**Mobile wall printer for hire: product brief**

**Who and why**
- Tool-hire firms want a UV inkjet printer on wheels that prints murals straight onto upright walls.
- Each week brings a new crew, a van and a dusty site.

**What it must do**
- Print white and four colours from 0.4 m to 2.2 m above the floor, on walls of any length.
- Print 8 m² an hour on a light wall. Joins between stripes must not show from 2 m away.
- Keep its print distance where the wall wanders by 100 mm.
- Carry 0.8 kg of ink.
- Leave the floor as found.

**Moving it**
- Two people set it up within an hour.
- At most 80 kg complete, and 50 kg in any one lift.
- Nothing longer than 1.8 m in the van.
- Rolls through a doorway 0.8 m wide and 2.0 m high when partly taken down. Works under a 3.1 m ceiling.

**Site**
- Indoors, 10 to 35 °C, plaster dust.
- 230 V mains, at most 600 W.

**Safety**
- Emergency stops at the operator's place and near the floor.
- Whatever is raised stays up after a stop or a power cut.

**Must fit**
- The hire trade's 24 V panel PC, on a VESA 100 mount.
- The ink supplier's print heads: four channels each, 25.4 mm printed per stroke, and a body 41.6 × 29.6 mm.

**Volume, cost and maker**
- 300 a year, at a works cost of 6,000 euros.
- The maker is a sheet-metal and light machining shop with two fitters.
- There is no money for dies or moulds. The press brake folds to an inside radius of one sheet thickness.

## Design

**What the numbers ask for**

One head holds four channels, so white and four colours need two heads. For an even print I plan quarter-stripe steps of 6.35 mm. At 8 m² an hour over 1.8 m of height, each stroke and step may take 0.00635 × 1.8 × 3,600 / 8 = 5.1 s. One second goes to a gentle sideways step. A lift at 0.5 m/s would only just do, so I take 0.8 m/s.

**Wheels instead of a track**

A floor track guides best, but a 10 m wall needs 10 m of it in the van, laid level on every job. I let the whole machine roll along the wall. The price is accuracy that depends on tyres and floor.

The wheels are 125 × 50 mm polyurethane. Both rear wheels are keyed to one driven axle, because a single driven wheel would push off-centre and turn the machine. It doesn't steer. The crew lines it up by hand with a red cross pointer.

Rolling at 5 % of 69 kg takes 34 N, or 2.1 N m at the axle. A closed-loop NEMA 34 stepper through a 3:1 belt gives 5.3 N m rated. Its 4,000 encoder counts per turn come to π × 125 / 3 / 4,000 = 0.033 mm of travel.

With half the machine on one wheel, 338 N acts 58 mm outside the bearing. That is 20 N m, or 25 MPa of bending in the 20 mm C45 axle at the bearing.

With its wheels close beside the frame, a push of roughly 100 N at 1.5 m height could tip the machine toward the wall. On that side the end beams therefore run on and carry an outer rail, and bearings and wheels stand 100 mm further out. Their own weight draws the centre of mass about 14 mm the same way, so that adds 69 × 9.81 × (0.1 − 0.014) / 1.5 = 39 N. Longer axle ends alone would do it too, but they would let the mast sway more.

**A mast that fits the van**

The mast must top 2.5 m, yet nothing may exceed 1.8 m. A hinge would fold faster, but a mast that swings cannot come down onto bars and a pin that line up its guide. I splice two 30 × 60 profiles instead, 1,400 and 1,200 mm long. Beside the lower one stands a 40 × 40 post, tied to it by three rungs.

Five steel bars in the slots carry the splice. Stepping at the travel drive's limit of 168 N gives 2.4 m/s², and about 30 N m at the joint with the carriage up. Belt and carriage pull behind the mast's middle and add about 27 N m. Front and rear bars lie 51 mm apart, so each takes about 1,100 N. On the 30 mm² beside an M6 thread that is 37 MPa, where S235 yields at 235. The bars hold by friction, so the grip of the two screws at each end has still to be worked out.

Deck, mast and drive box form one unit on the wheeled base. Three hand screws and one plug release it. Four pins and two side straps locate it again.

**Guiding the carriage past the splice**

Rollers in the profile slots would be cheap, but splice bars and nuts fill those slots. The carriage therefore runs on a size 20 rail on the mast's rear face. The lower rail passes the splice by 120 mm, and a 6 mm pin in the end faces lines up the upper one.

The 3 kg head hangs about 0.25 m out. That loads the two blocks, 109 mm apart, with about 68 N each.

**Lifting fast and staying up**

A screw of 10 mm lead would turn at 4,800 rpm over more than 2 m without support, and would whip. A 15 mm steel-cord belt does not.

- **Need:** 8.6 kg × (9.81 + 3) m/s² = 110 N.
- **Drive:** a 400 W servo through 3:1 gives 225 N rated.
- **Brake:** 245 N against a weight of 84 N.

A jack screw under the top beam sets 275 N in each belt run. The lower pulley overhangs its bearings, so the nearer one takes 550 × 62.5 / 33 = 1,040 N.

Two magnets beyond each end of the 2,150 mm stroke trip a limit switch. The carriage reaches a rubber buffer at 45 mm, and there its stepped edge still clears the belt guards by 25 mm, enough for a finger.

**Two heads and a moving wall**

The white head leads. The colour head sits 54 mm lower and is turned round, so their two stripes just meet. The lamp's 79 mm window covers both stripes and the one before.

Two ultrasonic sensors steer a 120 mm slide on two miniature rails. A Tr8 × 2 screw on a NEMA 17 motor drives it with 90 N and locks itself, so no brake is needed. With a belt, the head could be pushed along once a stop cuts the motor.

The nozzle plate is milled aluminium, and each head sits 1.5 mm behind its face. If the plate touches the wall, the nozzles don't.

**Power, stops and cables**

A welded steel box holds mains, supplies and drives, and only 48 V or less leaves it. One stop button is at the PC, 1.46 m up, and one is on the box, 0.39 m up. Either cuts the motors, lamp and brake coil but leaves the PC running.

Cables climb a slotted duct, then hang in a chain of 48 mm bend radius, eight times their 6 mm diameter. Leads and ink tubes to the head hang in loops long enough for its full stroke.

**Made without dies**

The cost aim and the ban on tooling settle the processes. A welded tube frame would need a jig, and machining after welding.

- **Frame, mast and rungs:** stock 6063 T-slot profile, sawn and anodised.
- **Plates:** 6061, laser cut, drilled and tapped. The deck is 10 mm, the carriage plate 6 mm.
- **Bearing blocks, motor mount, nozzle plate:** milled 6061.
- **Axles and lift shaft:** turned C45.
- **Box and guards:** folded DC01, 1.5 and 2 mm.
- **Tray and PC bracket:** 3 mm S355, in a grade that bears the tight fold.
- **Hood, head cover and tank holder:** 1.5 mm 5052, to keep the moving mass low.

Motors, drives, rails, belts, pillow blocks, heads and lamp are bought, so a hire depot can replace them. The mast rails are a matched pair with bored ends and have to be ordered.

**Building and servicing it**

The axles and travel motor go under the base frame. Lower mast, post and lift shaft are built on the deck, then the box is fitted. The guide blocks slide onto the lower rail before the upper mast comes down onto bars and pin. Carriage, belt, print unit and console follow.

Taking the mast apart needs keys, and the lift belt must be unclamped and tensioned again.

**Check against the brief**

- **Print height:** to be tested. Both heads cover 0.36 to 2.44 m, but the lamp's window comes down only to 0.415 m, so the lowest 15 mm must cure in light that spreads below it. The lowest strip prints while the carriage still accelerates.
- **8 m² an hour:** to be tested. Full strokes of 3.0 s and steps of 1 s give 10.3 if ink and lamp keep up. Over white it prints on down strokes only, which is slower.
- **Invisible joins:** to be tested. I estimate mast sway at 4 to 5 Hz and up to 0.04 mm of ringing after a quarter-stripe step.
- **Any wall length:** to be tested. Only the mains lead limits the travel, but the machine doesn't steer, so a long wall may need lining up again. About 0.21 m stays bare at one inside corner and 0.5 m at the other; whether hirers can live with that is still to be asked.
- **Floor as found:** to be tested. Nothing is laid or fixed, but the tyres scrub when the crew turns the machine, and must leave no marks.
- **Wall wander of 100 mm:** met in range, with 120 mm. With the head drawn right in, the end of its arm stands 1 mm beyond the nozzle plate, so the last few millimetres are of no use. At full lift speed the slide follows only 1 in 40; steeper walls print slower. The tyres at the wall end 10 mm inside the arm, so a skirting board 20 mm thick costs another 10 mm at the near end.
- **Ink, 0.8 kg:** met. Five 160 ml tanks hold 5 × 0.16 × 1.1 = 0.88 kg at 1.1 kg a litre, or 0.8 kg of an ink as light as water. Tanks of 140 ml would just miss it, with about 0.77 kg. The room comes from a depth of 58 mm and not from height, so that the ink presses no harder on the dampers.
- **Mass:** about 69 kg, with a heaviest lift of about 43 kg once the upper mast is off. Both are estimates, to be weighed. The catch and any ballast must fit into the 11 and 7 kg that remain.
- **Van length:** met, 1.55 m.
- **Doorway:** met, 0.70 m wide with the head drawn in and 1.70 m high with the upper mast off.
- **Ceiling:** met, 2.775 m, and about 2.92 m while the upper mast is lowered onto its bars.
- **Set-up in an hour:** to be tested; the belt is the slow step.
- **Temperature and dust:** to be tested. The wheel bearings are sealed, but the box fan has no filter. It needs one on the air intake before release, and the heat test at 35 °C must be run with it.
- **230 V:** met, as all three supplies take it. **600 W:** to be tested.
- **Stops:** met. **Staying up:** met by the brake after a stop or a power cut, but missed if a belt breaks, as nothing then catches the carriage. Before release it needs an overspeed catch, tested to hold whichever of the two belts fails. Its trip speed, its grip and its mass, which comes on top of the 8.6 kg, have to be worked out.
- **VESA 100 and print heads:** met. The PC bracket's holes are 100 mm apart each way, and windows of 42 × 30 mm leave 0.2 mm round each head.
- **Cost:** not costed. Stock profile, laser-cut sheet, bought drives and the missing track serve it. The parts must be priced and the assembly timed, also to show whether two fitters can build 300 a year.

Other weak spots:

- The driven pulley clears the floor by only 13 mm, so door sills need care. The hire firms have yet to say how high the sills on site are; anything above 18 mm can strike the belt guard and calls for a ramp.
- Even on the wider base, a push of roughly 140 N at 1.5 m height could tip the machine toward the wall. No machine should go out until a push test of the weighed machine has shown whether it also needs ballast low on the far side.
- I leave fittings for a mast stay, but fit none. Faster steps would want one, with a stiffer anchor than the box lid.

The model lacks the overspeed catch, any ballast, the fan's filter, and the mast stay with its stiffer anchor.

design.py (build123d, millimetres) builds the pieces and their assembly, and ends with product, the parts list, where each made piece names the folder of its shop programs. Its other words: bodies: what moves as one, the first standing still; joins: how the copies of a body hold; joints: a tree, each at 0 in the pose drawn; stops: copies that meet at the end of a range; couples: gears, screws, belts and cables; rolls: how it runs on the floor; cables: drawn only; order: each copy with the way it comes from, and how far; show: about six seconds of the product at work; along: threaded on before the wire is fixed; carries: the load of its use; yearly: how many are made in a year; spec: the ratings, loads, sizes and flows of such a product; drives: what moves each axis; tools: tool points with their payload; unit: two parts of one bought reducer or screw. Part 1 of 5:

FILE: design.py
"""Wall mural UV inkjet printer: a wheeled base (travel, y), a carriage on a spliced mast (lift, z) and a print head on a slide (gap, x)."""

import math

from build123d import *


X, Y, Z = Vector(1, 0, 0), Vector(0, 1, 0), Vector(0, 0, 1)
ORIGIN = [(0, 0, 0)]
SIDES = (-1, 1)


def grid(u, v, across, along):
    """The four corners of a hole pattern about (u, v)."""
    return [(u + a * across / 2, v + b * along / 2) for a in SIDES for b in SIDES]


# Screws: ISO metric coarse
PITCH = {3: 0.5, 4: 0.7, 5: 0.8, 6: 1, 8: 1.25}
CLEAR = {3: 3.4, 4: 4.5, 5: 5.5, 6: 6.6, 8: 9}
TAP_DRILL = {3: 2.5, 4: 3.3, 5: 4.2, 6: 5, 8: 6.8}
CAP_HEAD = {3: (5.5, 2.5), 4: (7, 3), 5: (8.5, 4), 6: (10, 5), 8: (13, 6)}  # diameter, key
BUTTON_HEAD = {3: (5.7, 2), 4: (7.6, 2.5), 5: (9.5, 3), 6: (10.5, 4), 8: (14, 5)}
NUT = {4: (7, 3.2), 5: (8, 4.7), 6: (10, 5.2), 12: (17, 4), 16: (19, 3), 18: (24, 4), 24: (30, 3)}  # across flats, height
CLINCH = {3: (4.2, 6.3, 1.5), 4: (5.4, 7.9, 2), 5: (6.4, 8.7, 2), 6: (8.7, 11, 4)}  # hole, body, height
LOCK_WASHER = {3: (5.6, 1, "DIN 7980"), 4: (7.6, 0.9, "DIN 127 B"), 5: (9.2, 1.2, "DIN 127 B"), 8: (12.7, 2, "DIN 7980")}  # outside, thickness
SLOT_WASHER_T = 1.6  # ISO 7089 M6; it bridges the slot, so its screw is tightened to 4 N m only
PRESS, SLIP = -0.02, 0.03  # reamed and bored holes, against the size of the pin or bearing
EDGE_BREAK = 0.3  # brushed onto the outline and vents of sheet and plate that is too large to tumble

# T-slot profiles, slot 8
CELL, POST = 30, 40
SLOT_MOUTH, SLOT_LIP, SLOT_WIDE, PROFILE_CORE, PROFILE_WEB, PROFILE_R = 8.2, 2.1, 16.5, 12, 2, 1.5
CORNER_BORE = {CELL: (3.4, 11.6), POST: (8.3, 14.1)}  # diameter, distance from both centre lines
END_CAP_T = 2.5
GUSSET, GUSSET_W, GUSSET_T, GUSSET_HOLE = 58, 28, 5, 42
HAMMER_L, HAMMER_W, HAMMER_T, HAMMER_NECK = 16, 7.8, 4.2, 1.6
CLIP_D, BALL_D, BALL_X = 1.6, 3.5, 7  # the sprung clip or ball that keeps a nut at its place in the slot

# Wheels and axles
WHEEL_D, WHEEL_W, WHEEL_X, HUB_D, HUB_SEAT = 125, 50, 218, 96, 32
AXLE_Z, FRONT_AXLE_Y, REAR_AXLE_Y = WHEEL_D / 2, -185, 315
AXLE_D, AXLE_PLAY, AXLE_THREAD, HUB_CAP_X = 20, 0.04, 16, WHEEL_X + HUB_SEAT
WHEEL_BORE, SEAT_LEAD_IN = 16, 0.3
AXLE_L = 2 * HUB_CAP_X - 1  # short of the caps: each M8, at 12 N m, clamps its wheel to the axle's shoulder with 7.5 kN, and the bearings feel none of it
WHEEL_KEY_X, TRACK = WHEEL_X + 8.5, 2 * WHEEL_X + WHEEL_W
WIDER = {-1: 0, 1: 100}  # by side: toward the wall, bearings, wheels and axle ends stand this much further out, against tipping
KEYS = {20: (6, 25, 3.5), 16: (5, 12, 3), 14: (5, 20, 3)}  # DIN 6885 A by shaft: width and height, length, depth in the shaft
HUB_CAP_D, HUB_CAP_T, HUB_CAP_SEAT, HUB_CAP_BORE, HUB_CAP_EDGE = 44, 15, 5, 14, 1.5
PILLOW_X, PILLOW_H, PILLOW_BOLTS, PILLOW_FOOT, WASHER_T = 185, 70, 100, 15, 4  # UCPH204, bolts at the outer ends of its slots
INSERT_D, INSERT_LONG, INSERT_SHORT, INSERT_GRUB = 30, 18.3, 12.7, 13.8  # UC204

# Base frame and deck
FRAME_W, FRAME_FRONT, FRAME_REAR = 400, -250, 380
FRAME_Z = AXLE_Z + PILLOW_H
FRAME_MID, FRAME_TOP = FRAME_Z + CELL / 2, FRAME_Z + CELL
FRAME_X, FRAME_INNER = FRAME_W / 2, FRAME_W / 2 - 2 * CELL
INNER_SLOT, OUTER_SLOT = FRAME_INNER + CELL / 2, FRAME_X - CELL / 2
SIDE_RAIL_L = FRAME_REAR - FRAME_FRONT - 4 * CELL
OUTER_RAIL_X = PILLOW_X + WIDER[1]
BEAM_ENDS = {-1: FRAME_X, 1: OUTER_RAIL_X + CELL / 2 + GUSSET + 2}  # toward the wall the end beams pass over the wheels, with room for the outer rail's gussets
MIDDLE_BEAM_Y = 75
DECK_L, DECK_T = 120, 10
DECK_TOP = FRAME_TOP + DECK_T
# Deck, mast and drive box are one unit, which lifts off the base once the three hand screws and the travel motor's plug are out
DECK_SCREWS = [(INNER_SLOT, 105), (OUTER_SLOT, 105), (OUTER_SLOT, 75), (OUTER_SLOT, 15)]
DECK_PIN_D, DECK_PIN_L, DECK_PIN_NOSE = 7.9, 7, 0.6  # each deck screw holds a pin that drops into a slot of the side rail
HAND_SCREWS = [(-OUTER_SLOT, 58), (-INNER_SLOT, 100), (-52, MIDDLE_BEAM_Y)]

# Belts: HTD 5M, 15 wide; both 3:1 stages share their belt and motor pulley
BELT_PITCH, BELT_W, BELT_BACK, BELT_LAND, BELT_TOOTH = 5, 15, 1.17, 0.57, 2.06
SMALL_TEETH, LARGE_TEETH, STAGE_CENTRES = 20, 60, 172.05  # for a belt of 110 teeth
SMALL_R, LARGE_R = (teeth * BELT_PITCH / math.tau for teeth in (SMALL_TEETH, LARGE_TEETH))
PULLEY_HUB, PULLEY_FLANGE, PULLEY_FACE = 8, 1.5, 17
PULLEY_HUB_D = {SMALL_TEETH: 30, LARGE_TEETH: 40}
PULLEY_W = PULLEY_FACE + 2 * PULLEY_FLANGE
PULLEY_MID, PULLEY_L = PULLEY_HUB + PULLEY_W / 2, PULLEY_HUB + PULLEY_W
MOTOR_SHAFT, KEY_IN_HUB, GROOVE_D, GROOVE_DEPTH = 14, 11, 3.3, 2.16
TRAVEL_ROTOR, SERVO_ROTOR, GAP_ROTOR = (50, 64), (30, 80), (22, 32)  # diameter, depth in the case

# Travel drive: NEMA 34 face
TRAVEL_FRAME, TRAVEL_BODY, TRAVEL_PILOT, TRAVEL_HOLES = 86, 102, 73, grid(0, 0, 69.6, 69.6)
TRAVEL_MOTOR_Z, TRAVEL_HUB, TRAVEL_FLANGE = 85, 10, 9
TRAVEL_MOTOR_Y = REAR_AXLE_Y - math.sqrt(STAGE_CENTRES**2 - (TRAVEL_MOTOR_Z - AXLE_Z) ** 2)
TRAVEL_HUB_X = FRAME_INNER - TRAVEL_HUB
MOTOR_PLATE_W, MOTOR_PLATE_T, MOTOR_PLATE_DROP = 100, 8, 47
MOTOR_PLATE_SCREWS = [(u, FRAME_MID - TRAVEL_MOTOR_Z) for u in (-39, -13, 13, 39)]
TRAVEL_GUARD_X, TRAVEL_GUARD_YS, TRAVEL_GUARD_ZS, TRAVEL_GUARD_TAB, TRAVEL_GUARD_SCREWS = 98, (112, 372), (18, 116), (208, 258), (220, 246)

# Mast
MAST_X, POST_X, LOWER_MAST_L = 160, -100, 1400
UPPER_MAST_L = 1200
MAST_LEFT, MAST_RIGHT, MAST_BACK, POST_RIGHT = MAST_X - CELL / 2, MAST_X + CELL / 2, 2 * CELL, POST_X + POST / 2
MAST_SLOTS = (CELL / 2, 3 * CELL / 2)
SPLICE_Z = DECK_TOP + LOWER_MAST_L
MAST_TOP = SPLICE_Z + UPPER_MAST_L
FOOT_THREAD = 24
FOOT_SCREWS = [*((MAST_X, y) for y in MAST_SLOTS), (POST_X, POST / 2)]
POST_PINS = [(POST_X + s * CORNER_BORE[POST][1], POST / 2 + CORNER_BORE[POST][1]) for s in SIDES]
RUNG_L, LOW_RUNG_Z, MIDDLE_RUNG_Z, TOP_RUNG_Z = MAST_LEFT - POST_RIGHT, 692, 1209, SPLICE_Z - CELL
SPLICE_L, SPLICE_W, SPLICE_T, SPLICE_HOLES = 110, 12, 5, (-42, -14, 14, 42)  # the thickest bar that the slot takes
RAIL_BAR_L, RAIL_BAR_HOLES, BAR_BEVEL, BAR_BEVEL_ANGLE = 210, (-90, -30, 30, 90), 1.5, 15  # the bar under the rail is the longest, and enters the upper mast first
JOINT_PLATE_H, JOINT_PLATE_T, JOINT_TAB_H, JOINT_TAB_L, JOINT_HOLE = 90, 2, 28, 38, 36
JOINT_PLATE_Z = (1226, SPLICE_Z + SPLICE_HOLES[0] - JOINT_HOLE)
ROD_BRACKET_W, ROD_BRACKET_T, ROD_LEGS, ROD_HOLES = 26, 3, (35, 50), (22, 38)
ROD_BRACKET_ON_LID, ROD_LUG_Z, ROD_LUG_H, ROD_LUG_EYE = (142, -210), 2062, 56, 13
ROD_KEEPER_Z, ROD_KEEPER, ROD_KEEPER_HOLE = 1962, (18, 38, 2), 8
DUCT_X, DUCT_W, DUCT_D, DUCT_WALL, DUCT_Z, DUCT_L, DUCT_PITCH = -55, 35, 30, 1.5, 594, 980, 14
DUCT_SCREWS = (LOW_RUNG_Z, MIDDLE_RUNG_Z + CELL / 2, TOP_RUNG_Z + CELL / 2)

# Profile rails: rail width and height, hole pitch, screw, counterbore depth; block's underside and top, width, length, hole pattern, thread depth
LIFT_GUIDE = dict(w=20, h=17.5, pitch=60, screw=5, sink=8.5, gap=4.6, top=30, block_w=44, block_l=77.5, holes=grid(0, 0, 36, 32), deep=6)
GAP_GUIDE = dict(w=12, h=8, pitch=25, screw=3, sink=4.5, gap=3, top=13, block_w=27, block_l=45.4, holes=grid(0, 0, 20, 20), deep=3.5)
LOWER_RAIL_L, UPPER_RAIL_L, GAP_RAIL_L = 1440, 1020, 165
RAIL_LAP, RAIL_PIN_D, RAIL_PIN_L = 120, 6, 20  # the lower rail bridges the splice, and a pin in the end faces lines the upper rail up with it
RAIL_JOINT = SPLICE_Z + RAIL_LAP
LIFT_STROKE, GAP_STROKE = 2150, 120
OVERRUN, MAGNETS = 45, (15, 37)  # beyond each end of the stroke; the switch trips at 5, and from 800 mm/s the brake needs 37 with its lag
BUFFER_D, BUFFER_H, BUFFER_Y, BUFFER_POST_AT, BUFFER_THREAD = 20, 15, 33, (171, 96), 11.5
BUFFER_BRACKET_T, BUFFER_SHELF_T, BUFFER_LEGS, BUFFER_HOLES = 10, 10, (43, 44), (21, 36)

# Lift drive
LIFT_BELT_X, LIFT_Y, LIFT_SHAFT_Z, LIFT_CENTRES = 115, 61, 225, 2520
IDLER_Z = LIFT_SHAFT_Z + LIFT_CENTRES
SHAFT_BEARING, IDLER_BEARING = (15, 32, 9, 20.4), (8, 22, 7, 12.5)  # 6002 and 608, both with C3 clearance: bore, outside, width, inner ring
RACE_DEPTH = 0.4
WAVE_D, WAVE_BORE, WAVE_T, WAVE_H, WAVE_FREE = 31.6, 26.4, 0.4, 1.6, 3  # both outer rings slide in their blocks, and a wave washer behind the left one takes up the end play
SHAFT_COLLAR_D, SHAFT_COLLAR, SHAFT_SHOULDER, SHAFT_END = 18, 12, 28, 57  # from the shaft's middle
SHAFT_KEY = SHAFT_SHOULDER + KEY_IN_HUB + 1
LIFT_SHAFT_X = LIFT_BELT_X - PULLEY_MID - SHAFT_SHOULDER
STAGE_HUB_X = LIFT_SHAFT_X - SHAFT_SHOULDER
BLOCK_W, BLOCK_T, BLOCK_CROWN, BLOCK_FOOT, BLOCK_SCREW, BLOCK_DOWEL = 56, 14, 22, LIFT_SHAFT_Z - DECK_TOP, 10, 22
BLOCK_BORE, BLOCK_LEAD_IN, BLOCK_SEAT_D, BLOCK_SEAT_L = 27, 0.5, SHAFT_BEARING[1] + 0.02, SHAFT_BEARING[2] + WAVE_H / 2
SHOE_W, SHOE_T, SHOE_DROP, SHOE_GAP, SHOE_SCREW = 48, 12, 7, 0.8, 14  # the keeper leaves the belt's back less room than a tooth is high
SERVO_FRAME, SERVO_BODY, SERVO_PILOT, SERVO_HOLES = 60, 146, 50, grid(0, 0, 49.5, 49.5)  # 60 mm servo face, bolt circle 70
SERVO_HUB, SERVO_FLANGE, SERVO_PLUGS = 6, 7, (-70, -105, -134)  # plugs for power, brake and encoder
SERVO_X, SERVO_Y = STAGE_HUB_X + SERVO_HUB, LIFT_Y - STAGE_CENTRES
SERVO_BRACKET_W, SERVO_BRACKET_T, SERVO_FOOT, SERVO_FEET = 80, 5, 82, grid(-59, 0, 22, 50)
BEAM_H, BEAM_T, BEAM_LEG, BEAM_SCREWS = 55, 10, 92, (10, -20, -50, -80)  # from the idler's axis
JACK_X, JACK_GAP, JACK_EAR, TENSIONER, TENSIONER_SCREWS = -24, 3, (30, 10), (16, 46), (-14, -36)  # the jack screw lifts the beam until each run of the belt pulls 275 N, more than drive (225) or brake (245) take off it
CHEEK_H, CHEEK_T, CHEEK_L, CHEEK_GAP, CHEEK_SCREW = 40, 10, 75, 30, 12
CHEEK_SCREWS = grid(0, 0, CHEEK_GAP + CHEEK_T, 2 * CHEEK_SCREW)
IDLER_SPACER_D, IDLER_SPACER_BORE, IDLER_SPACER_L = 10.5, 8.2, (CHEEK_GAP - PULLEY_W) / 2
CLAMP_W, CLAMP_L, CLAMP_T, CLAMP_Z, CLAMP_HOLES = 36, 70, 9, 221.5, grid(0, 0, 26, 50)
BELT_PAD_T = 12
GUARD_T, GUARD_FOOT, GUARD_SLOT, GUARD_H, GUARD_LOW = 1.5, 18, 8, BLOCK_FOOT + 52, BLOCK_FOOT + BLOCK_CROWN + 1.5
GUARD_XS, GUARD_YS = (9, 38, 136), (4, 90.5, 114)  # left wall, step, right end; front edge, rear wall, wall behind the large pulley
GUARD_SCREWS, SHAFT_GUARD_SCREWS = [(GUARD_XS[0] - 11, y) for y in (30, 90)], [(x, GUARD_YS[1] + 11) for x in (60, 115)]
FINGER_GAP = 25  # ISO 13854: between the guards and the carriage on its buffer

# Drive box, from the middle of its lower rear edge
BOX = Pos(0, 0, FRAME_TOP)
BOX_D, BOX_H, BOX_T, CHASSIS_T, BOX_LIP = 250, 282.5, 1.5, 2, 22
BOX_X = FRAME_X - 0.5  # it stands between the straps of the base
LID_SCREWS = [(x, y) for y in (11 - BOX_D, -13) for x in (-187, -50, 187)]
LID_GROMMET, LID_TAB = (-88, -40), (-165, -115, 11)
GROMMET_HOLE, GROMMET_BORE, LID_SLOT = 25, 19, 13  # by the slot behind the grommet the lid comes off the bundle
SIDE_SLOT_AT, SIDE_SLOT = (-18, 168), (7, 17)
FAN_AT, FAN_SIZE, FAN_T, FAN_BORE, FAN_HOLES, GUARD_WIRE = (-107, 160), 120, 25, 115, grid(0, 0, 105, 105), 1.8
INLET_AT, INLET_HOLE, INLET_GASKET, INLET_FLANGE, INLET_HOLES = (-110, 53), 29, 1.5, 3, grid(0, 0, 32, 32)
STEPPER_DRIVER = dict(at=(20, 98.5), size=(96, 140, 50), holes=grid(0, 0, 80, 120), screw=4)
SERVO_DRIVE = dict(at=(132.5, 95), size=(102, 150, 52), holes=grid(0, 0, 85, 127), screw=4)
MOTOR_SUPPLY = dict(at=(50, 182), size=(225, 124, 41), holes=grid(0, 0, 150, 50), screw=4)
HEAD_SUPPLY = dict(at=(-75, 62), size=(129, 97, 30), holes=grid(0, 0, 105, 77), screw=3)
LOGIC_SUPPLY = dict(at=(-125, 78), size=(215, 115, 30), holes=grid(0, 0, 150, 50), screw=4)
TERMINAL_STEP, UNIT_THREAD = 17, 6
INNER_DUCT_AT, INNER_DUCT_SCREW, INNER_DUCT = (37, 259), 130, 25
STOP_AT, SWITCH_AT, FUSE_AT = (-60, 230), (-130, 230), (-185, 230)  # away from the wall; this stop button is for work at the base
STOP_HOLE, SWITCH_CUTOUT, FUSE_HOLE = 22.3, (22.2, 30.2), 12.3
LAMP_SOCKET_D, BASE_SOCKET_D, SOCKET_PLAY = 16, 24, 0.3
VENT_AT, VENT_SLOT, VENT_PITCH, VENT_COUNT = (-125, 170), (40, 4), 10, 18
BASE_SOCKET_AT, BELT_WINDOW = (-160, 165), (24, 90)
BOX_BACK_SCREWS = [(POST_X, 262), (MAST_X, 262), (POST_X, 130), (MAST_X, 90)]
FILTER = dict(at=(-35, -178), size=(70, 36, 30), ears=42, along=X)
CONTACTOR = dict(at=(90, -56), size=(60, 36, 60), ears=37, along=X)
TERMINALS = dict(at=(-133, -85), size=(66, 22, 18), ears=40, along=Y)
EAR_T, RING_T = 2, 0.8
EARTH_AT, BONDING_AT, LID_EARTH_AT = (-150, -210), (-125, -180), (-150, -85)  # flush studs
STOP_BOARD_AT, STOP_BOARD, BOARD_T, BOARD_R, BOARD_EDGE, STANDOFF_H = (-82, -96), (70, 110), 1.6, 2, 5, 8
STOP_PLUGS = dict(supply=(-13, 47), carriage=(13, 47), console=(-29.5, 24), status=(-30, 4), button=(-30, -18), station=(-6, -28), enable=(29, -35), fan=(-18, -48), brake=(-5, -48), contactor=(12, -48))
MAINS_PLUG_L, GX_PLUG_L, GX_NOSE, GX_BACK = 52, 40, 11.5, 12
STOP_DEPTH, SWITCH_DEPTH, FUSE_DEPTH, KEYPAD_DEPTH = 47, 26, 34, 15
STRAP_T, STRAP_BAR, STRAP_TAB, STRAP_SCREWS = 2, (-186, -49, -27), (-182, -79, 37), (-173, -62)

# Console
PC_X, PC_Z, PC_W, PC_H, PC_T, PC_BACK, DISPLAY = -160, 1456, 264, 228, 45, -45, (210, 162)
VESA, PC_BRACKET_T, PC_BRACKET_HOLES = grid(0, 0, 100, 100), 3, (-62, -22)  # VESA 100
ANTENNA_X, ANTENNA_L = 85, 92
STATION_AT, STATION, STATION_HOLES, STATION_BUTTON = (-233, 0, 1440), (68, 106, 53), grid(0, 0, 44, 50), 22  # stop and reset buttons at the left edge of the PC
STATION_BRACKET_H, STATION_BRACKET_T, STATION_SCREW, GLAND_L = 70, 3, 22, 14
TRAY_LEFT, TRAY_RIGHT, TRAY_FRONT, TRAY_BACK, TRAY_Z, TRAY_T, TRAY_LIP = -245, 135, -250, -36, 1272, 3, 16
TRAY_FLANGE, TRAY_NECK = (-193, 40, -56), -125
TRAY_SCREWS, TRAY_KNOB, TRAY_STAY = [(-184, -38), (-20, -22)], (-82, -44), (POST_X, -24)
CARRIER_T, CARRIER_STEP, CARRIER_END = 3, 14, 135
CARRIER_SCREWS = [(109, CELL / 2), (57, -CELL / 2), (125, -CELL / 2)]
TRAY_SPACER, TRAY_SPACER_DROP, TRAY_SPACER_L = (20, 40), 11, -TRAY_BACK - CARRIER_T
KEYBOARD_AT, MOUSE_AT = (-96, -180), (98, -184)
UTILITY_Z, UTILITY_H, UTILITY_D, UTILITY_SIDE, UTILITY_FACE, UTILITY_HOLE, UTILITY_T = 1034, 130, 85, -12, -57, 74, 2
UTILITY_BOX, UTILITY_BOX_Z, UTILITY_BOX_X, UTILITY_SCREWS = (145, 48, 60), -22, -130, [(-71, -9), (-71, 29)]
NOZZLE_CAP, NOZZLE_CAP_X, SUCTION_X, SUCTION_BULB = (66, 38, 8), -33, 28, 38
CAP_LIP_H, CAP_LIP_T, CAP_LIP_SQUEEZE = 1.2, 1.5, 0.2  # the rubber lip is larger all round than the window that it plugs

# Energy chain 15 x 22, hanging
CHAIN_X, CHAIN_Y, CHAIN_W, CHAIN_T, CHAIN_R, CHAIN_PITCH, CHAIN_LINKS, CHAIN_Z = -16, 54, 32, 20, 48, 28, 45, 312  # its 6 mm cables may be bent to 7.5 diameters
CHAIN_FOOT_T, CHAIN_FOOT_HOLE, CHAIN_FOOT_PITCH, CHAIN_SPACER_L = 4, 16, 22, 40
CHAIN_TOP, CHAIN_FIXED_LINKS = CHAIN_Z + CHAIN_LINKS * CHAIN_PITCH, 5
HANGER_W, HANGER_T = 40, 10

# Carriage, from the lower front edge of its plate, on the rail's centre line
CARRIAGE_Y, CARRIAGE_Z = MAST_BACK + LIFT_GUIDE["top"], 256
CARRIAGE = Pos(MAST_X, CARRIAGE_Y, CARRIAGE_Z)
PLATE_LEFT, PLATE_RIGHT, PLATE_NOSE, PLATE_H, PLATE_T = -205, 23, 145, 262, 6
LOWEST_Z, HIGHEST_Z = CARRIAGE_Z - OVERRUN, CARRIAGE_Z + PLATE_H + LIFT_STROKE + OVERRUN  # where the plate's edges meet the buffers
BUFFER_POST_H = LOWEST_Z - BUFFER_H - DECK_TOP
PULLEY_NOTCH, SHAFT_NOTCH = ((x + FINGER_GAP - MAST_X, DECK_TOP + roof + GUARD_T + FINGER_GAP - LOWEST_Z) for x, roof in zip(GUARD_XS[1:], (GUARD_H, GUARD_LOW)))
GUIDE_BLOCKS = (105, 214)
GUIDE_SCREWS = [(v, z + u) for z in GUIDE_BLOCKS for u, v in LIFT_GUIDE["holes"]]
ARM_LEFT, ARM_RIGHT, ARM_H, ARM_T, ARM_WINDOW = -80, 218, 142, 8, (178, 73, 56, 64)
ARM_BACK = PLATE_T + ARM_T
ARM_SCREWS, ARM_REAR_SCREWS = [*grid(122, 36, 31, 31), (122, 36), (63, 102)], [(-6, 74), (-68, 131)]
PLATE_SPARES, ARM_SPARES = [(39, 52), (63, 40), (80, 51)], [*grid(183, 120, 10, 10), *grid(183, 16, 10, 10), (200, 129), (200, 11)]  # spare holes
ARM_BLANKS = grid(156, 73, 10, 88)  # spare threads, closed by screws
LEAD_HOLES, LEAD_HOLE_D = [(29, 101), (94, 99)], 8.5
GAP_X, GAP_RAILS, GAP_SCREW_Y, GAP_SCREW_Z, GAP_SCREW_L, GAP_LEAD = 120, (29, 117), 45, 96, 160, 2
GAP_RAIL_SCREWS = [(GAP_X + u, z) for z in GAP_RAILS for u in (-75, -25, 25, 75)]
GAP_STOPS = [(GAP_X + s * (GAP_RAIL_L / 2 + 3), GAP_RAILS[1]) for s in SIDES]
GAP_MOTOR_X, GAP_FRAME, GAP_BODY, GAP_PILOT, GAP_HOLES = -36, 42.3, 40, 22, grid(0, 0, 31, 31)  # NEMA 17 face
MOUNT_T, MOUNT_W, MOUNT_CROWN, MOUNT_SCREW, MOUNT_BORE, NUT_BLOCK_BORE = 10, 56, 22, 22, GAP_PILOT + 0.2, 10.5
NUT_BLOCK_X, NUT_BLOCK_W, NUT_BLOCK_CROWN, NUT_BLOCK_SCREW, LEAD_NUT_HOLES, LEAD_NUT_T = 50, 38, 13, 14, grid(0, 0, 11.3, 11.3), 3.5
HOME_SWITCH_AT, HOME_SWITCH_HOLE = (118, 98), 10
LIMIT_AT, LIMIT_FRONT, LIMIT_REAR, MAGNET_H, MAGNET_SEAT = (-26, 157), 28, 15, 18, 10
PRINT_BOARD_AT, PRINT_BOARD, GAP_BOARD_AT, GAP_BOARD, SPACER_H = (-151, 183), (150, 98), (-47, 216), (100, 76), 10
GAP_PLUGS = dict(supply=(32, -31), motor=(-32, -31), home=(-13, -31), pointer=(2, -31), link=(32, 31), limit=(17, 31), upper=(2, 31), lower=(-13, 31), keypad=(-30, 31))
COVER_T, COVER_LAP, HOOD_BACK = 1.5, 2, 95
HOOD_LIP, HOOD_CORNER, STIRRER_HOLE_AT, STIRRER_HOLE, STIRRER_BORE = 19, (30, 20), (-192, 240), 7, 3.5
HOOD_TOP_SCREWS, HOOD_LEFT_SCREWS, HOOD_RIGHT_SCREW = (-180, -24), (135, 230), 250
HOOD_GROMMET, LAMP_SOCKET_AT, KEYPAD_AT, KEYPAD_CUTOUT = (48, 238), (62, 203), (34, 170), (44, 22)
TUBE_GUIDE, TUBE_GUIDE_SCREWS = (-4, 45, 222, 258), [(4, 230), (4, 250)]
TANK, TANK_PITCH, TANK_COUNT, TANKS_X, TANK_Z, TANK_NECK, TANK_OUTLET, STIRRER_H = (34, 58, 100), 35, 5, -95, 100, 24, 12, 48
TANK_XS = [TANK_PITCH * (k - (TANK_COUNT - 1) / 2) for k in range(TANK_COUNT)]
HOLDER_X, HOLDER_D, HOLDER_EAR = TANK_COUNT * TANK_PITCH / 2, TANK[1] + 1, 19
HOLDER_SCREWS, KEEPER_SCREWS = grid(0, 50, 2 * HOLDER_X + 24, 70), [(s * 1.5 * TANK_PITCH, TANK[2] + 12) for s in SIDES]

# Print head, from the lower front edge of its slide plate, at the gap blocks
HEAD_Y = ARM_BACK + GAP_GUIDE["top"]
HEAD = CARRIAGE * Pos(GAP_X, HEAD_Y, 0)
SLIDE_T, SLIDE_LEFT, HEAD_REAR, HEAD_FRONT, HEAD_D, HEAD_H = 6, -25, -5, 132, 106.5, 136
SLIDE_WINDOWS = [(106, 116, 16, 14), (118, 52, 14, 28), (106, 16, 16, 14), (106, 79, 6, 12), (122, 79, 6, 12)]
SLIDE_SPARES, SLIDE_BLANKS = [(40, 81), (55, 81), (55, 50), (40, 40), (55, 18)], [(94, 100), (94, 27), (105, 44)]  # spare holes, and spare threads closed by screws
FACE_W, FACE_H, FACE_T, FACE_Y, FACE_SPIGOT, FACE_WALL, FACE_GUARD = 112, 144, 25, 54, 12, 8, (6, 2)
POCKET_R, WINDOW_R, SPIGOT_SCREW_X = 9, 3.5, HEAD_FRONT - FACE_SPIGOT / 2
FACE_DIMPLES, DIMPLE_D, DIMPLE_DEPTH = grid(FACE_Y, HEAD_H / 2, 88, 120), 6, 1
SPIGOT_SIDE_SCREWS, SPIGOT_TOP_SCREWS, COVER_EDGE_SCREWS, COVER_KNOB_X = (30, 100), (30, 82), (12, 55), 102
NOZZLES, NOZZLE_WINDOW, HEAD_SCREW, HEAD_FLANGE, HEAD_BODY = [(64, 95), (46, 41)], (42, 30), 27, 4, 26
# The machine steps toward +y, so the upper head leads and lays the white. Over white it prints on down strokes, when the lamp follows the heads
STRIPE = 25.4
ROW_OFFSET = (STRIPE - NOZZLES[0][0] + NOZZLES[1][0]) / 2  # the rows lie off a head's middle and the lower head is turned round, so the two stripes just meet
HEAD_PIN_D, HEAD_PIN_L, HEAD_PIN_OUT, HEAD_PIN_SPOTS = 3, 12, 5, [(s * HEAD_SCREW, s * 9) for s in SIDES]
INLETS = (-13.5, -4.5, 4.5, 13.5)
MANIFOLD_AT, MANIFOLD, MANIFOLD_HOLES = (55, 50.5), (14, 52, 20), [(0, s * 19.5) for s in SIDES]
MANIFOLD_OUTLETS, GALLERY_Z = (-2, -8, -14, -20), 15
BARB_D, BARB_BORE, BARB_L = 3.5, 2, 6  # for ink tube 4 x 3
DAMPER_L, SENSOR_FRONT, SENSOR_REAR, SENSOR_PLUG = 32, 30, 26, 24
HEAD_BOARD_AT, HEAD_BOARD = (45, 68), (64, 70)
LAMP_AT, LAMP, LAMP_WINDOW, LAMP_FOOT, LAMP_HOLES = (83.5, 43), (117, 84, 40), (79, 9), 6, grid(-12, 0, 56, 56)  # the window spans the white stripe, the colour stripe and the one before
LAMP_SINK, LAMP_RIBS, LAMP_RIB_PITCH, LAMP_HATCH_X, LAMP_HATCH = 4.5, 5, 8, -31, (21, 33)
SENSOR_X, SENSOR_ZS, SENSOR_H = 0, (14, 122), 34  # on the leading side of the head, 32 from anything ahead of their faces
SENSOR_BRACKET_W, SENSOR_BRACKET_T, SENSOR_FEET = 26, 2, (14, 26)
POINTER_AT, POINTER_BLOCK, POINTER_D, POINTER_BORE, POINTER_L, POINTER_SCREW = (102, 68), (36, 20, 24), 12, 12.2, 35, 13


# ---------------------------------------------------------------- features

CUT = Mode.SUBTRACT
UPRIGHT = (Align.CENTER, Align.CENTER, Align.MIN)


def at(point, z=Z, x=None):
    """A place whose z, and x if given, point the ways named."""
    return Location(Plane(point, x_dir=x or (Y if abs(z.X) > 0.5 else X), z_dir=z))


def on_x(x, spots):
    return [(x, y, z) for y, z in spots]


def on_y(y, spots):
    return [(x, y, z) for x, z in spots]


def on_z(z, spots):
    return [(x, y, z) for x, y in spots]


def about(centre, spots):
    return [(centre[0] + u, centre[1] + v) for u, v in spots]


def board_holes(size, centre=(0, 0)):
    return grid(*centre, size[0] - 2 * BOARD_EDGE, size[1] - 2 * BOARD_EDGE)


def unit_holes(unit):
    return about(unit["at"], unit["holes"])


def ear_holes(unit):
    return about(unit["at"], [(s * unit["ears"] * unit["along"].X, s * unit["ears"] * unit["along"].Y) for s in SIDES])


def rail_holes(guide, length):
    count = int((length - 14) // guide["pitch"]) + 1
    return [guide["pitch"] * (k - (count - 1) / 2) for k in range(count)]


def block(x0, x1, y0, y1, z0, z1, mode=Mode.ADD):
    with Locations(((x0 + x1) / 2, (y0 + y1) / 2, (z0 + z1) / 2)):
        Box(abs(x1 - x0), abs(y1 - y0), abs(z1 - z0), mode=mode)


def boss(points, way, d, length, mode=Mode.ADD):
    with Locations(*[at(point, way) for point in points]):
        Cylinder(d / 2, length, align=UPRIGHT, mode=mode)


def drill(points, way, d, depth):
    boss(points, way, d, depth, CUT)


def drill_blind(points, way, d, depth, pilot=None):
    """Tapped (or, with its pilot drill named, reamed) to depth; the drill goes on beyond and ends in its point."""
    pilot, beyond = (pilot, 0.5) if pilot else (TAP_DRILL[d], 3 * PITCH[d])
    drill(points, way, d, depth)
    drill(points, way, pilot, depth + beyond)
    with Locations(*[at(Vector(point) + way * (depth + beyond), way) for point in points]):
        Cone(pilot / 2, 0, 0.3 * pilot, align=UPRIGHT, mode=CUT)


def countersink(points, way, screw, depth):
    """A clearance hole for an ISO 10642 head."""
    drill(points, way, CLEAR[screw], depth)
    with Locations(*[at(point, way) for point in points]):
        Cone(1.12 * screw, 0.12 * screw, screw, align=UPRIGHT, mode=CUT)


def outline(plane, corners, r=0):
    """A closed outline with rounded corners, facing the way of its plane."""
    turning = sum(a[0] * b[1] - b[0] * a[1] for a, b in zip(corners, [*corners[1:], corners[0]]))
    with BuildSketch(plane) as sketch:
        Polygon(*(corners if turning > 0 else corners[::-1]), align=None)
        if r:
            fillet(sketch.vertices(), r)
    return sketch.sketch


def windows(plane, centres, width, height, r):
    """Rounded rectangles; slots, where r is half the narrow side."""
    with BuildSketch(plane) as sketch:
        with Locations(*centres):
            if 2 * r < min(width, height):
                RectangleRounded(width, height, r)
            else:
                SlotOverall(max(width, height), 2 * r, rotation=90 * (height > width))
    return sketch.sketch


def folded(plane, corners, t):
    """The section of sheet bent square at each corner, inside radius t; the metal lies left of the line."""
    line = [Vector(corner) for corner in corners]
    left = [Z.cross((b - a).normalized()) * t for a, b in zip(line, line[1:])]
    other = [line[0] + left[0], *(p + a + b for p, a, b in zip(line[1:], left, left[1:])), line[-1] + left[-1]]
    with BuildSketch(plane) as sketch:
        Polygon(*line, *other[::-1], align=None)
        for p, q, a, b in zip(line[1:], other[1:], left, left[1:]):
            outer, inner = (p, q) if a.cross(b).Z > 0 else (q, p)
            fillet(sketch.vertices().sort_by_distance(outer)[0], 2 * t)
            fillet(sketch.vertices().sort_by_distance(inner)[0], t)
    return sketch.sketch


def break_edges(sheet, size):
    """Breaks the outline, vents and large openings of a flat or folded piece on both skins; size 0 leaves it as cut."""
    if size:
        faces = sheet.faces().sort_by(SortBy.AREA)
        skins, rim, borders = list(faces[-2:]), [], {face: set(face.edges()) for face in faces}
        for skin in skins:
            rim += [edge for opening in skin.inner_wires() if opening.length > 2 * VENT_SLOT[0] for edge in opening.edges()]
            for edge in skin.outer_wire().edges():
                beyond = next(face for face in faces if face != skin and edge in borders[face])
                if skin.normal_at(edge @ 0.5).dot(beyond.normal_at(edge @ 0.5)) < 0.5:
                    rim.append(edge)
                elif beyond not in skins:
                    skins.append(beyond)
        chamfer(rim, size)


def wall(y):
    """The upright plane at y, with x to the right and z up; it faces -y."""
    return Plane.XZ.offset(-y)


def turned(corners):
    """Revolves a half section of (radius, height) corners about z."""
    revolve(outline(Plane.XZ, corners), Axis.Z)


# ---------------------------------------------------------------- frame and mast


def profile_section(cell, cells=1):
    """T-slot section, one cell wide in x and one or two long in y."""
    half, long, lean = cell / 2, cell * cells / 2, PROFILE_WEB / math.sqrt(2)
    mouth, wide, core = SLOT_MOUTH / 2, SLOT_WIDE / 2, PROFILE_CORE / 2
    flank = [(half + 1, mouth), (half - SLOT_LIP, mouth), (half - SLOT_LIP, wide), (wide + lean, wide), (core, core - lean)]
    slot = [*flank, *((u, -v) for u, v in flank[::-1])]
    bore, corner = CORNER_BORE[cell]
    end = long - half
    with BuildSketch() as section:
        RectangleRounded(cell, 2 * long, PROFILE_R)
        for side in SIDES:
            with Locations(*[Location((0, side * end), turn) for turn in (0, 90 * side, 180)]):
                Polygon(*slot, align=None, mode=CUT)
            with Locations((0, side * end)):
                Circle(TAP_DRILL[8] / 2, mode=CUT)
        with GridLocations(2 * corner, 2 * (corner + end), 2, 2):
            Circle(bore / 2, mode=CUT)
        if cells == 2:
            waist = half - wide - PROFILE_WEB
            quarter = [(half - SLOT_LIP, waist), (half - waist - lean, waist), (core - lean, half - core)]
            upper = [*quarter, *((-u, v) for u, v in quarter[::-1])]
            Polygon(*upper, *((u, -v) for u, v in upper[::-1]), align=None, mode=CUT)
    return section.sketch


def profile(cell, cells, length, tapped=False):
    with BuildPart() as bar:
        extrude(profile_section(cell, cells), length)
        if tapped:
            drill([(0, cell * (k - (cells - 1) / 2), 0) for k in range(cells)], Z, 8, FOOT_THREAD)
    return bar.part


def make_end_beam():
    return profile(CELL, 2, BEAM_ENDS[-1] + BEAM_ENDS[1])


def make_side_rail():
    return profile(CELL, 2, SIDE_RAIL_L)


def make_outer_rail():
    return profile(CELL, 1, SIDE_RAIL_L)


def make_middle_beam():
    return profile(CELL, 1, 2 * FRAME_INNER)


def make_lower_mast():
    return profile(CELL, 2, LOWER_MAST_L, tapped=True)


def make_upper_mast():
    return profile(CELL, 2, UPPER_MAST_L)


def make_post():
    return profile(POST, 1, LOWER_MAST_L, tapped=True)


def make_rung():
    return profile(CELL, 2, RUNG_L)


def make_low_rung():
    return profile(POST, 1, RUNG_L)


def block_feet(offset):
    return grid(LIFT_SHAFT_X - WAVE_H / 2, LIFT_Y, 2 * SHAFT_COLLAR + BLOCK_T, 2 * offset)


DECK_GUSSETS = [(Vector(MAST_LEFT, MAST_SLOTS[0]), -X), (Vector(POST_X, POST), Y)]  # corner and foot
SHOE_SCREWS = [(LIFT_BELT_X, LIFT_Y + s * SHOE_SCREW) for s in SIDES]


def make_deck(edge=EDGE_BREAK):
    with BuildPart() as deck:
        extrude(windows(Plane.XY, [(0, DECK_L / 2)], FRAME_W, DECK_L, 4), DECK_T)
        drill(on_z(0, HAND_SCREWS), Z, 7, DECK_T)
        drill(on_z(0, DECK_SCREWS), Z, CLEAR[5], DECK_T)
        countersink(on_z(0, FOOT_SCREWS), Z, 8, DECK_T)
        countersink(on_z(0, [*block_feet(BLOCK_SCREW), BUFFER_POST_AT]), Z, 6, DECK_T)
        countersink(on_z(0, SHOE_SCREWS), Z, 4, DECK_T)
        drill(on_z(0, block_feet(BLOCK_DOWEL)), Z, 4 + PRESS, DECK_T)
        drill(on_z(0, POST_PINS), Z, 8 + PRESS, DECK_T)
        drill([corner + foot * GUSSET_HOLE for corner, foot in DECK_GUSSETS], Z, 6, DECK_T)
        drill(on_z(0, GUARD_SCREWS + SHAFT_GUARD_SCREWS), Z, 4, DECK_T)
        break_edges(deck, edge)
    return deck.part


def make_deck_pin():
    with BuildPart() as pin:
        boss(ORIGIN, Z, DECK_PIN_D, DECK_PIN_L)
        chamfer(pin.edges().sort_by(Axis.Z)[-1], DECK_PIN_NOSE)
        drill(ORIGIN, Z, 5, DECK_PIN_L)
    return pin.part


def slot_bar(length, holes, screw):
    """Both ends are bevelled on the side that bears on the slot's lips."""
    end, run = length / 2, BAR_BEVEL / math.tan(math.radians(BAR_BEVEL_ANGLE))
    with BuildPart() as bar:
        extrude(windows(Plane.XY, ORIGIN, length, SPLICE_W, 3), -SPLICE_T)
        for s in SIDES:
            extrude(outline(Plane.XZ, [(s * (end - run), 0), (s * end, 0), (s * end, -BAR_BEVEL)]), SPLICE_W, both=True, mode=CUT)
        drill([(u, 0, 0) for u in holes], -Z, screw, SPLICE_T)
    return bar.part


def make_splice_bar():
    return slot_bar(SPLICE_L, SPLICE_HOLES, 6)


def make_rail_bar():
    return slot_bar(RAIL_BAR_L, RAIL_BAR_HOLES, LIFT_GUIDE["screw"])


def make_joint_plate():
    """A tee that wraps the front right corner of the mast."""
    t, slot = JOINT_PLATE_T, MAST_SLOTS[0]
    with BuildPart() as plate:
        extrude(folded(Plane.XY, [(0, slot), (0, 0), (-JOINT_TAB_L, 0)], t), JOINT_TAB_H / 2, both=True)
        extrude(windows(Plane.YZ, [(slot, 0)], 22, JOINT_PLATE_H, 3), t)
        drill([(0, slot, s * JOINT_HOLE) for s in SIDES], X, CLEAR[6], t)
        drill([(-JOINT_TAB_L / 2 + s * 9, 0, 0) for s in SIDES], -Y, CLEAR[4], t)
    return plate.part


def make_rod_bracket():
    t = ROD_BRACKET_T
    with BuildPart() as bracket:
        extrude(folded(Plane.XZ, [(0, ROD_LEGS[1]), (0, 0), (ROD_LEGS[0], 0)], t), ROD_BRACKET_W / 2, both=True)
        fillet(bracket.edges().filter_by(Axis.X).group_by(Axis.Z)[-1] + bracket.edges().filter_by(Axis.Z).group_by(Axis.X)[-1], 6)
        drill([(ROD_HOLES[0], 0, 0)], Z, CLEAR[6], t)
        drill([(0, 0, ROD_HOLES[1])], X, CLEAR[6], t)
    return bracket.part


def make_rod_lug():
    """The upper eye for a support rod, which is not fitted; from its lower edge, on the mast's front slot."""
    t, half = ROD_BRACKET_T, CELL / 2
    with BuildPart() as lug:
        extrude(folded(Plane.XY, [(half, -ROD_LEGS[0]), (half, 0), (0, 0)], t), ROD_BRACKET_W)
        fillet(lug.edges().filter_by(Axis.X).group_by(Axis.Y)[0], 6)
        block(-half, half - 2 * t - 1, -t, 0, 0, ROD_LUG_H)
        drill([(0, 0, ROD_HOLES[1])], -Y, CLEAR[6], t)
        drill([(half, -ROD_HOLES[0], ROD_LUG_EYE)], -X, CLEAR[6], t)
    return lug.part


def make_rod_keeper():
    width, length, t = ROD_KEEPER
    with BuildPart() as keeper:
        extrude(windows(Plane.XY, ORIGIN, width, length, 4), t)
        drill([(0, s * ROD_KEEPER_HOLE, 0) for s in SIDES], Z, CLEAR[6], t)
    return keeper.part


def make_buffer_bracket():
    """From the corner between the mast and the buffer's seat; x points away from the mast."""
    t, shelf, (reach, drop), middle = BUFFER_BRACKET_T, BUFFER_SHELF_T, BUFFER_LEGS, -BUFFER_D / 2
    with BuildPart() as bracket:
        block(0, reach, -drop, 0, -BUFFER_D, 0)
        block(t, reach, -drop, -shelf, -BUFFER_D, 0, CUT)
        fillet(bracket.edges().filter_by(Axis.Z).sort_by_distance((t, -shelf, middle))[0], 5.5)
        drill([(0, -v, middle) for v in BUFFER_HOLES], X, CLEAR[6], t)
        drill([(BUFFER_Y, 0, middle)], -Y, 6, shelf)
    return bracket.part


def make_buffer_post():
    with BuildPart() as post:
        boss(ORIGIN, Z, BUFFER_D, BUFFER_POST_H)
        drill(ORIGIN, Z, TAP_DRILL[6], BUFFER_POST_H)
        drill(ORIGIN, Z, 6, BUFFER_THREAD)
        drill([(0, 0, BUFFER_POST_H)], -Z, 6, BUFFER_THREAD)
    return post.part


# ---------------------------------------------------------------- travel and lift drives


def keyways(shaft, heights):
    width, length, depth = KEYS[shaft]
    extrude(windows(Plane.YZ.offset(shaft / 2 - depth), [(0, z) for z in heights], width, length, width / 2), depth, mode=CUT)


AXLE_R, WHEEL_SEAT_R = ((d - AXLE_PLAY) / 2 for d in (AXLE_D, WHEEL_BORE))
AXLE_HALF = [(WHEEL_SEAT_R - 1, AXLE_L / 2), (WHEEL_SEAT_R, AXLE_L / 2 - 1), (WHEEL_SEAT_R, WHEEL_X), (AXLE_R - SEAT_LEAD_IN, WHEEL_X), (AXLE_R, WHEEL_X - SEAT_LEAD_IN)]
WHEEL_KEYS, PULLEY_KEY_X = [s * (WHEEL_KEY_X + WIDER[s]) for s in SIDES], TRAVEL_HUB_X - PULLEY_L / 2


def make_front_axle():
    with BuildPart() as bar:
        turned([(0, AXLE_L / 2 + WIDER[1]), *((r, z + WIDER[1]) for r, z in AXLE_HALF), *((r, -z) for r, z in AXLE_HALF[::-1]), (0, -AXLE_L / 2)])
        keyways(WHEEL_BORE, WHEEL_KEYS)
        for side in SIDES:
            drill_blind([(0, 0, side * (AXLE_L / 2 + WIDER[side]))], Z * -side, 8, AXLE_THREAD)
    return bar.part


def make_drive_axle():
    with BuildPart() as bar:
        add(make_front_axle())
        keyways(AXLE_D, [PULLEY_KEY_X])
    return bar.part


def spacer(outside, bore, length):
    with BuildPart() as tube:
        boss(ORIGIN, Z, outside, length)
        drill(ORIGIN, Z, bore, length)
    return tube.part


def make_idler_spacer():
    return spacer(IDLER_SPACER_D, IDLER_SPACER_BORE, IDLER_SPACER_L)


def make_tray_spacer():
    """Its heel, below the screw, bears the tray's moment on the post."""
    with BuildPart() as bar:
        with Locations((0, -TRAY_SPACER_DROP)):
            Box(*TRAY_SPACER, TRAY_SPACER_L, align=UPRIGHT)
        drill(ORIGIN, Z, CLEAR[6], TRAY_SPACER_L)
    return bar.part


def make_hub_cap():
    with BuildPart() as cap:
        boss(ORIGIN, Z, HUB_CAP_D, HUB_CAP_T)
        chamfer(cap.edges().sort_by(Axis.Z)[-1], HUB_CAP_EDGE)
        with Locations((0, 0, HUB_CAP_T)):
            CounterBoreHole(CLEAR[8] / 2, HUB_CAP_BORE / 2, HUB_CAP_T - HUB_CAP_SEAT)
    return cap.part


def make_travel_motor_plate():
    top = FRAME_TOP - TRAVEL_MOTOR_Z - 2.5
    with BuildPart() as plate:
        extrude(windows(Plane.XY, [(0, (top - MOTOR_PLATE_DROP) / 2)], MOTOR_PLATE_W, top + MOTOR_PLATE_DROP, 5), MOTOR_PLATE_T)
        drill(ORIGIN, Z, TRAVEL_PILOT + 0.4, MOTOR_PLATE_T)
        drill(on_z(0, TRAVEL_HOLES), Z, 6, MOTOR_PLATE_T)
        drill(on_z(0, MOTOR_PLATE_SCREWS), Z, CLEAR[6], MOTOR_PLATE_T)
    return plate.part


def make_travel_guard(edge=EDGE_BREAK):
    """Roof and inner wall of the travel belt; its tab lies on the side rail."""
    t, x, (front, rear), (low, roof), (tab_front, tab_rear) = GUARD_T, TRAVEL_GUARD_X, TRAVEL_GUARD_YS, TRAVEL_GUARD_ZS, TRAVEL_GUARD_TAB
    with BuildPart() as guard:
        extrude(folded(wall(rear), [(x, low), (x, roof), (TRAVEL_HUB_X, roof)], t), rear - front)
        fillet(guard.edges().filter_by(Axis.X).group_by(Axis.Z)[0], 8)
        extrude(folded(wall(tab_rear), [(TRAVEL_HUB_X, roof), (FRAME_INNER, roof), (FRAME_INNER, FRAME_MID + 10)], t), tab_rear - tab_front)
        extrude(windows(Plane.YZ.offset(x), [(rear, AXLE_Z)], 2 * (rear - REAR_AXLE_Y) + AXLE_D + 6, AXLE_D + 6, AXLE_D / 2 + 3), -t, mode=CUT)
        drill([(FRAME_INNER, y, FRAME_MID) for y in TRAVEL_GUARD_SCREWS], -X, CLEAR[5], t)
        break_edges(guard, edge)
    return guard.part

SHAFT_SEAT_D, SHAFT_END_D = SHAFT_BEARING[0] + 0.01, MOTOR_SHAFT - 0.02  # k6 under the bearings, g6 under the pulleys
SHAFT_HALF = [(SHAFT_END_D / 2 - 0.5, SHAFT_END), (SHAFT_END_D / 2, SHAFT_END - 0.5), (SHAFT_END_D / 2, SHAFT_SHOULDER), (SHAFT_SEAT_D / 2 - 0.3, SHAFT_SHOULDER),
              (SHAFT_SEAT_D / 2, SHAFT_SHOULDER - 0.3), (SHAFT_SEAT_D / 2, SHAFT_COLLAR), (SHAFT_COLLAR_D / 2, SHAFT_COLLAR)]


def make_lift_shaft():
    with BuildPart() as shaft:
        turned([(0, SHAFT_END), *SHAFT_HALF, *((r, -z) for r, z in SHAFT_HALF[::-1]), (0, -SHAFT_END)])
        keyways(MOTOR_SHAFT, [s * SHAFT_KEY for s in SIDES])
    return shaft.part


def make_bearing_block():
    with BuildPart() as housing:
        block(-BLOCK_W / 2, BLOCK_W / 2, -BLOCK_FOOT, BLOCK_CROWN, -BLOCK_T, 0)
        fillet(housing.edges().filter_by(Axis.Z).group_by(Axis.Y)[-1], 14)
        with Locations((0, 0, 0)):
            CounterSinkHole(BLOCK_SEAT_D / 2, BLOCK_SEAT_D / 2 + BLOCK_LEAD_IN, BLOCK_SEAT_L, 90)
        drill(ORIGIN, -Z, BLOCK_BORE, BLOCK_T)
        drill_blind([(s * BLOCK_SCREW, -BLOCK_FOOT, -BLOCK_T / 2) for s in SIDES], Y, 6, 13)
        for s, d, pilot in ((-1, 4 + SLIP, 3.8), (1, 4.2, 4.2)):  # one dowel locates, the other has room for the pitch error
            drill_blind([(s * BLOCK_DOWEL, -BLOCK_FOOT, -BLOCK_T / 2)], Y, d, 10, pilot)
    return housing.part


def make_servo_bracket():
    """From the floor under the motor's face; the slots in the foot tension the belt."""
    t, height = SERVO_BRACKET_T, LIFT_SHAFT_Z - FRAME_TOP - CHASSIS_T
    with BuildPart() as bracket:
        extrude(folded(Plane.XZ, [(-SERVO_FOOT, 0), (0, 0), (0, height + 36)], t), SERVO_BRACKET_W / 2, both=True)
        drill([(0, 0, height)], -X, SERVO_PILOT + 0.4, t)
        drill(on_x(0, about((0, height), SERVO_HOLES)), -X, 5, t)
        extrude(windows(Plane.XY, SERVO_FEET, CLEAR[5], 13, CLEAR[5] / 2), t, mode=CUT)
    return bracket.part


def make_belt_keeper():
    """A shoe under the drive pulley, from the pulley's axis: a run that goes slack at the motor's peak stays in the teeth."""
    with BuildPart() as shoe:
        block(-SHOE_W / 2, SHOE_W / 2, -BLOCK_FOOT, -SHOE_DROP, -SHOE_T / 2, SHOE_T / 2)
        Cylinder(SMALL_R + BELT_BACK + SHOE_GAP, SHOE_T, mode=CUT)
        fillet(shoe.edges().filter_by(Axis.Z).group_by(Axis.Y)[-1], 2)
        drill_blind([(s * SHOE_SCREW, -BLOCK_FOOT, 0) for s in SIDES], Y, 4, 12)
    return shoe.part


def make_lift_guard():
    """Stands on the deck over the large pulley."""
    t, high, (left, step, _), (front, rear, back) = GUARD_T, GUARD_H, GUARD_XS, GUARD_YS
    with BuildPart() as guard:
        extrude(folded(wall(back - 2 * t), [(left - GUARD_FOOT, 0), (left, 0), (left, high), (step, high)], t), back - 2 * t - front)
        extrude(folded(Plane.YZ.offset(left + 2 * t), [(rear, high), (back, high), (back, 2 * t)], t), step - left - 5 * t)
        extrude(folded(Plane.XY.offset(2 * t), [(step - 3 * t, back), (step - t, back), (step - t, rear + 2 * t)], t), high - 4 * t)
        drill(on_z(0, GUARD_SCREWS), Z, 5, t)
    return guard.part


def make_shaft_guard():
    """Covers the bearing blocks and the drive pulley; unscrewed, it slides up the belt."""
    t, low, (_, step, right), (front, rear, _) = GUARD_T, GUARD_LOW, GUARD_XS, GUARD_YS
    runs = [(right, LIFT_Y + s * (SMALL_R - BELT_LAND)) for s in SIDES]
    with BuildPart() as guard:
        extrude(folded(wall(rear - 2 * t), [(step - t, GUARD_H - 1), (step - t, low), (right, low)], t), rear - 2 * t - front)
        extrude(folded(Plane.YZ.offset(step + 2 * t), [(front, low), (rear, low), (rear, 0), (rear + GUARD_FOOT, 0)], t), right - step - 5 * t)
        extrude(folded(Plane.XY.offset(3 * t), [(right - 3 * t, rear), (right - t, rear), (right - t, MAST_BACK)], t), low - 5 * t)
        extrude(windows(Plane.XY.offset(low), runs, 2 * (right - LIFT_BELT_X) + BELT_W + GUARD_SLOT, GUARD_SLOT, GUARD_SLOT / 2), t, mode=CUT)
        drill(on_z(0, SHAFT_GUARD_SCREWS), Z, 5, t)
    return guard.part


def make_top_beam():
    left, slot, half = -CHEEK_GAP / 2 - CHEEK_T - 5, MAST_X - LIFT_BELT_X, BEAM_H / 2
    inner, right = slot - JACK_EAR[0], slot + CELL / 2
    with BuildPart() as beam:
        extrude(outline(Plane.XY, [(left, half), (left, -half), (inner, -half), (inner, -BEAM_LEG), (right, -BEAM_LEG), (right, half)], 3), BEAM_T)
        drill([(slot, v, 0) for v in BEAM_SCREWS], Z, CLEAR[6], BEAM_T)
        drill(on_z(0, CHEEK_SCREWS), Z, CLEAR[5], BEAM_T)
    return beam.part


def make_tension_block():
    """From its upper edge, on the mast's front slot; the ear takes the jack screw."""
    (width, height), (reach, ear) = TENSIONER, JACK_EAR
    with BuildPart() as tensioner:
        extrude(outline(Plane.XY, [(-reach, 0), (-reach, -ear), (-width / 2, -ear), (-width / 2, -height), (width / 2, -height), (width / 2, 0)], 2), BEAM_T)
        drill([(0, v, 0) for v in TENSIONER_SCREWS], Z, CLEAR[6], BEAM_T)
        drill([(JACK_X, 0, BEAM_T / 2)], -Y, 5, ear)
    return tensioner.part


def cheek(bore):
    with BuildPart() as plate:
        block(-LIFT_Y, CHEEK_L - LIFT_Y, -CHEEK_H / 2, CHEEK_H / 2, -CHEEK_T, 0)
        chamfer(plate.edges().filter_by(Axis.Z).group_by(Axis.X)[-1], 6)
        drill(ORIGIN, -Z, bore, CHEEK_T)
        drill_blind([(-LIFT_Y, s * CHEEK_SCREW, -CHEEK_T / 2) for s in SIDES], X, 5, 12)
    return plate.part


def make_reamed_cheek():
    return cheek(IDLER_BEARING[0] + SLIP)


def make_tapped_cheek():
    return cheek(6)


def make_belt_pad():
    with BuildPart() as pad:
        extrude(windows(Plane.XY, ORIGIN, CLAMP_W, CLAMP_L, 3), -BELT_PAD_T)
        drill(on_z(0, CLAMP_HOLES), -Z, CLEAR[4], BELT_PAD_T)
    return pad.part


def make_chain_hanger():
    foot = CHAIN_TOP + CHAIN_FOOT_HOLE - TOP_RUNG_Z
    with BuildPart() as hanger:
        block(-HANGER_W / 2, HANGER_W / 2, 3 - CELL, foot + 12, 0, HANGER_T)
        fillet(hanger.edges().filter_by(Axis.Z), 4)
        countersink([(0, s * CELL / 2, HANGER_T) for s in SIDES], -Z, 6, HANGER_T)
        drill([(s * CHAIN_FOOT_PITCH / 2, foot, 0) for s in SIDES], Z, 4, HANGER_T)
    return hanger.part


# ---------------------------------------------------------------- drive box

SERVO_NUTS = about((SERVO_X, SERVO_Y), SERVO_FEET)
FLOOR_NUTS = [spot for unit in (FILTER, CONTACTOR, TERMINALS) for spot in ear_holes(unit)]


def make_box_chassis(edge=EDGE_BREAK):
    """Floor, back wall and the lip under the lid."""
    t = CHASSIS_T
    with BuildPart() as chassis:
        extrude(folded(Plane.YZ, [(BOX_T - BOX_D, 0), (0, 0), (0, BOX_H), (-BOX_LIP, BOX_H)], t), BOX_X - BOX_T, both=True)
        drill(on_z(0, SERVO_NUTS), Z, CLINCH[5][0], t)
        drill(on_z(0, FLOOR_NUTS), Z, CLINCH[4][0], t)
        drill(on_z(0, board_holes(STOP_BOARD, STOP_BOARD_AT)), Z, CLINCH[3][0], t)
        drill(on_z(0, [EARTH_AT, BONDING_AT]), Z, 4, t)
        drill(on_y(0, BOX_BACK_SCREWS), -Y, 7, t)
        for supply in (MOTOR_SUPPLY, HEAD_SUPPLY):
            drill(on_y(0, unit_holes(supply)), -Y, CLEAR[supply["screw"]], t)
        drill(on_y(0, [BASE_SOCKET_AT]), -Y, BASE_SOCKET_D + SOCKET_PLAY, t)
        extrude(windows(wall(0), [(STAGE_HUB_X - PULLEY_MID, LIFT_SHAFT_Z - FRAME_TOP)], *BELT_WINDOW, 5), t, mode=CUT)
        drill(on_z(BOX_H, LID_SCREWS[3:]), -Z, CLINCH[4][0], t)
        break_edges(chassis, edge)
    return chassis.part
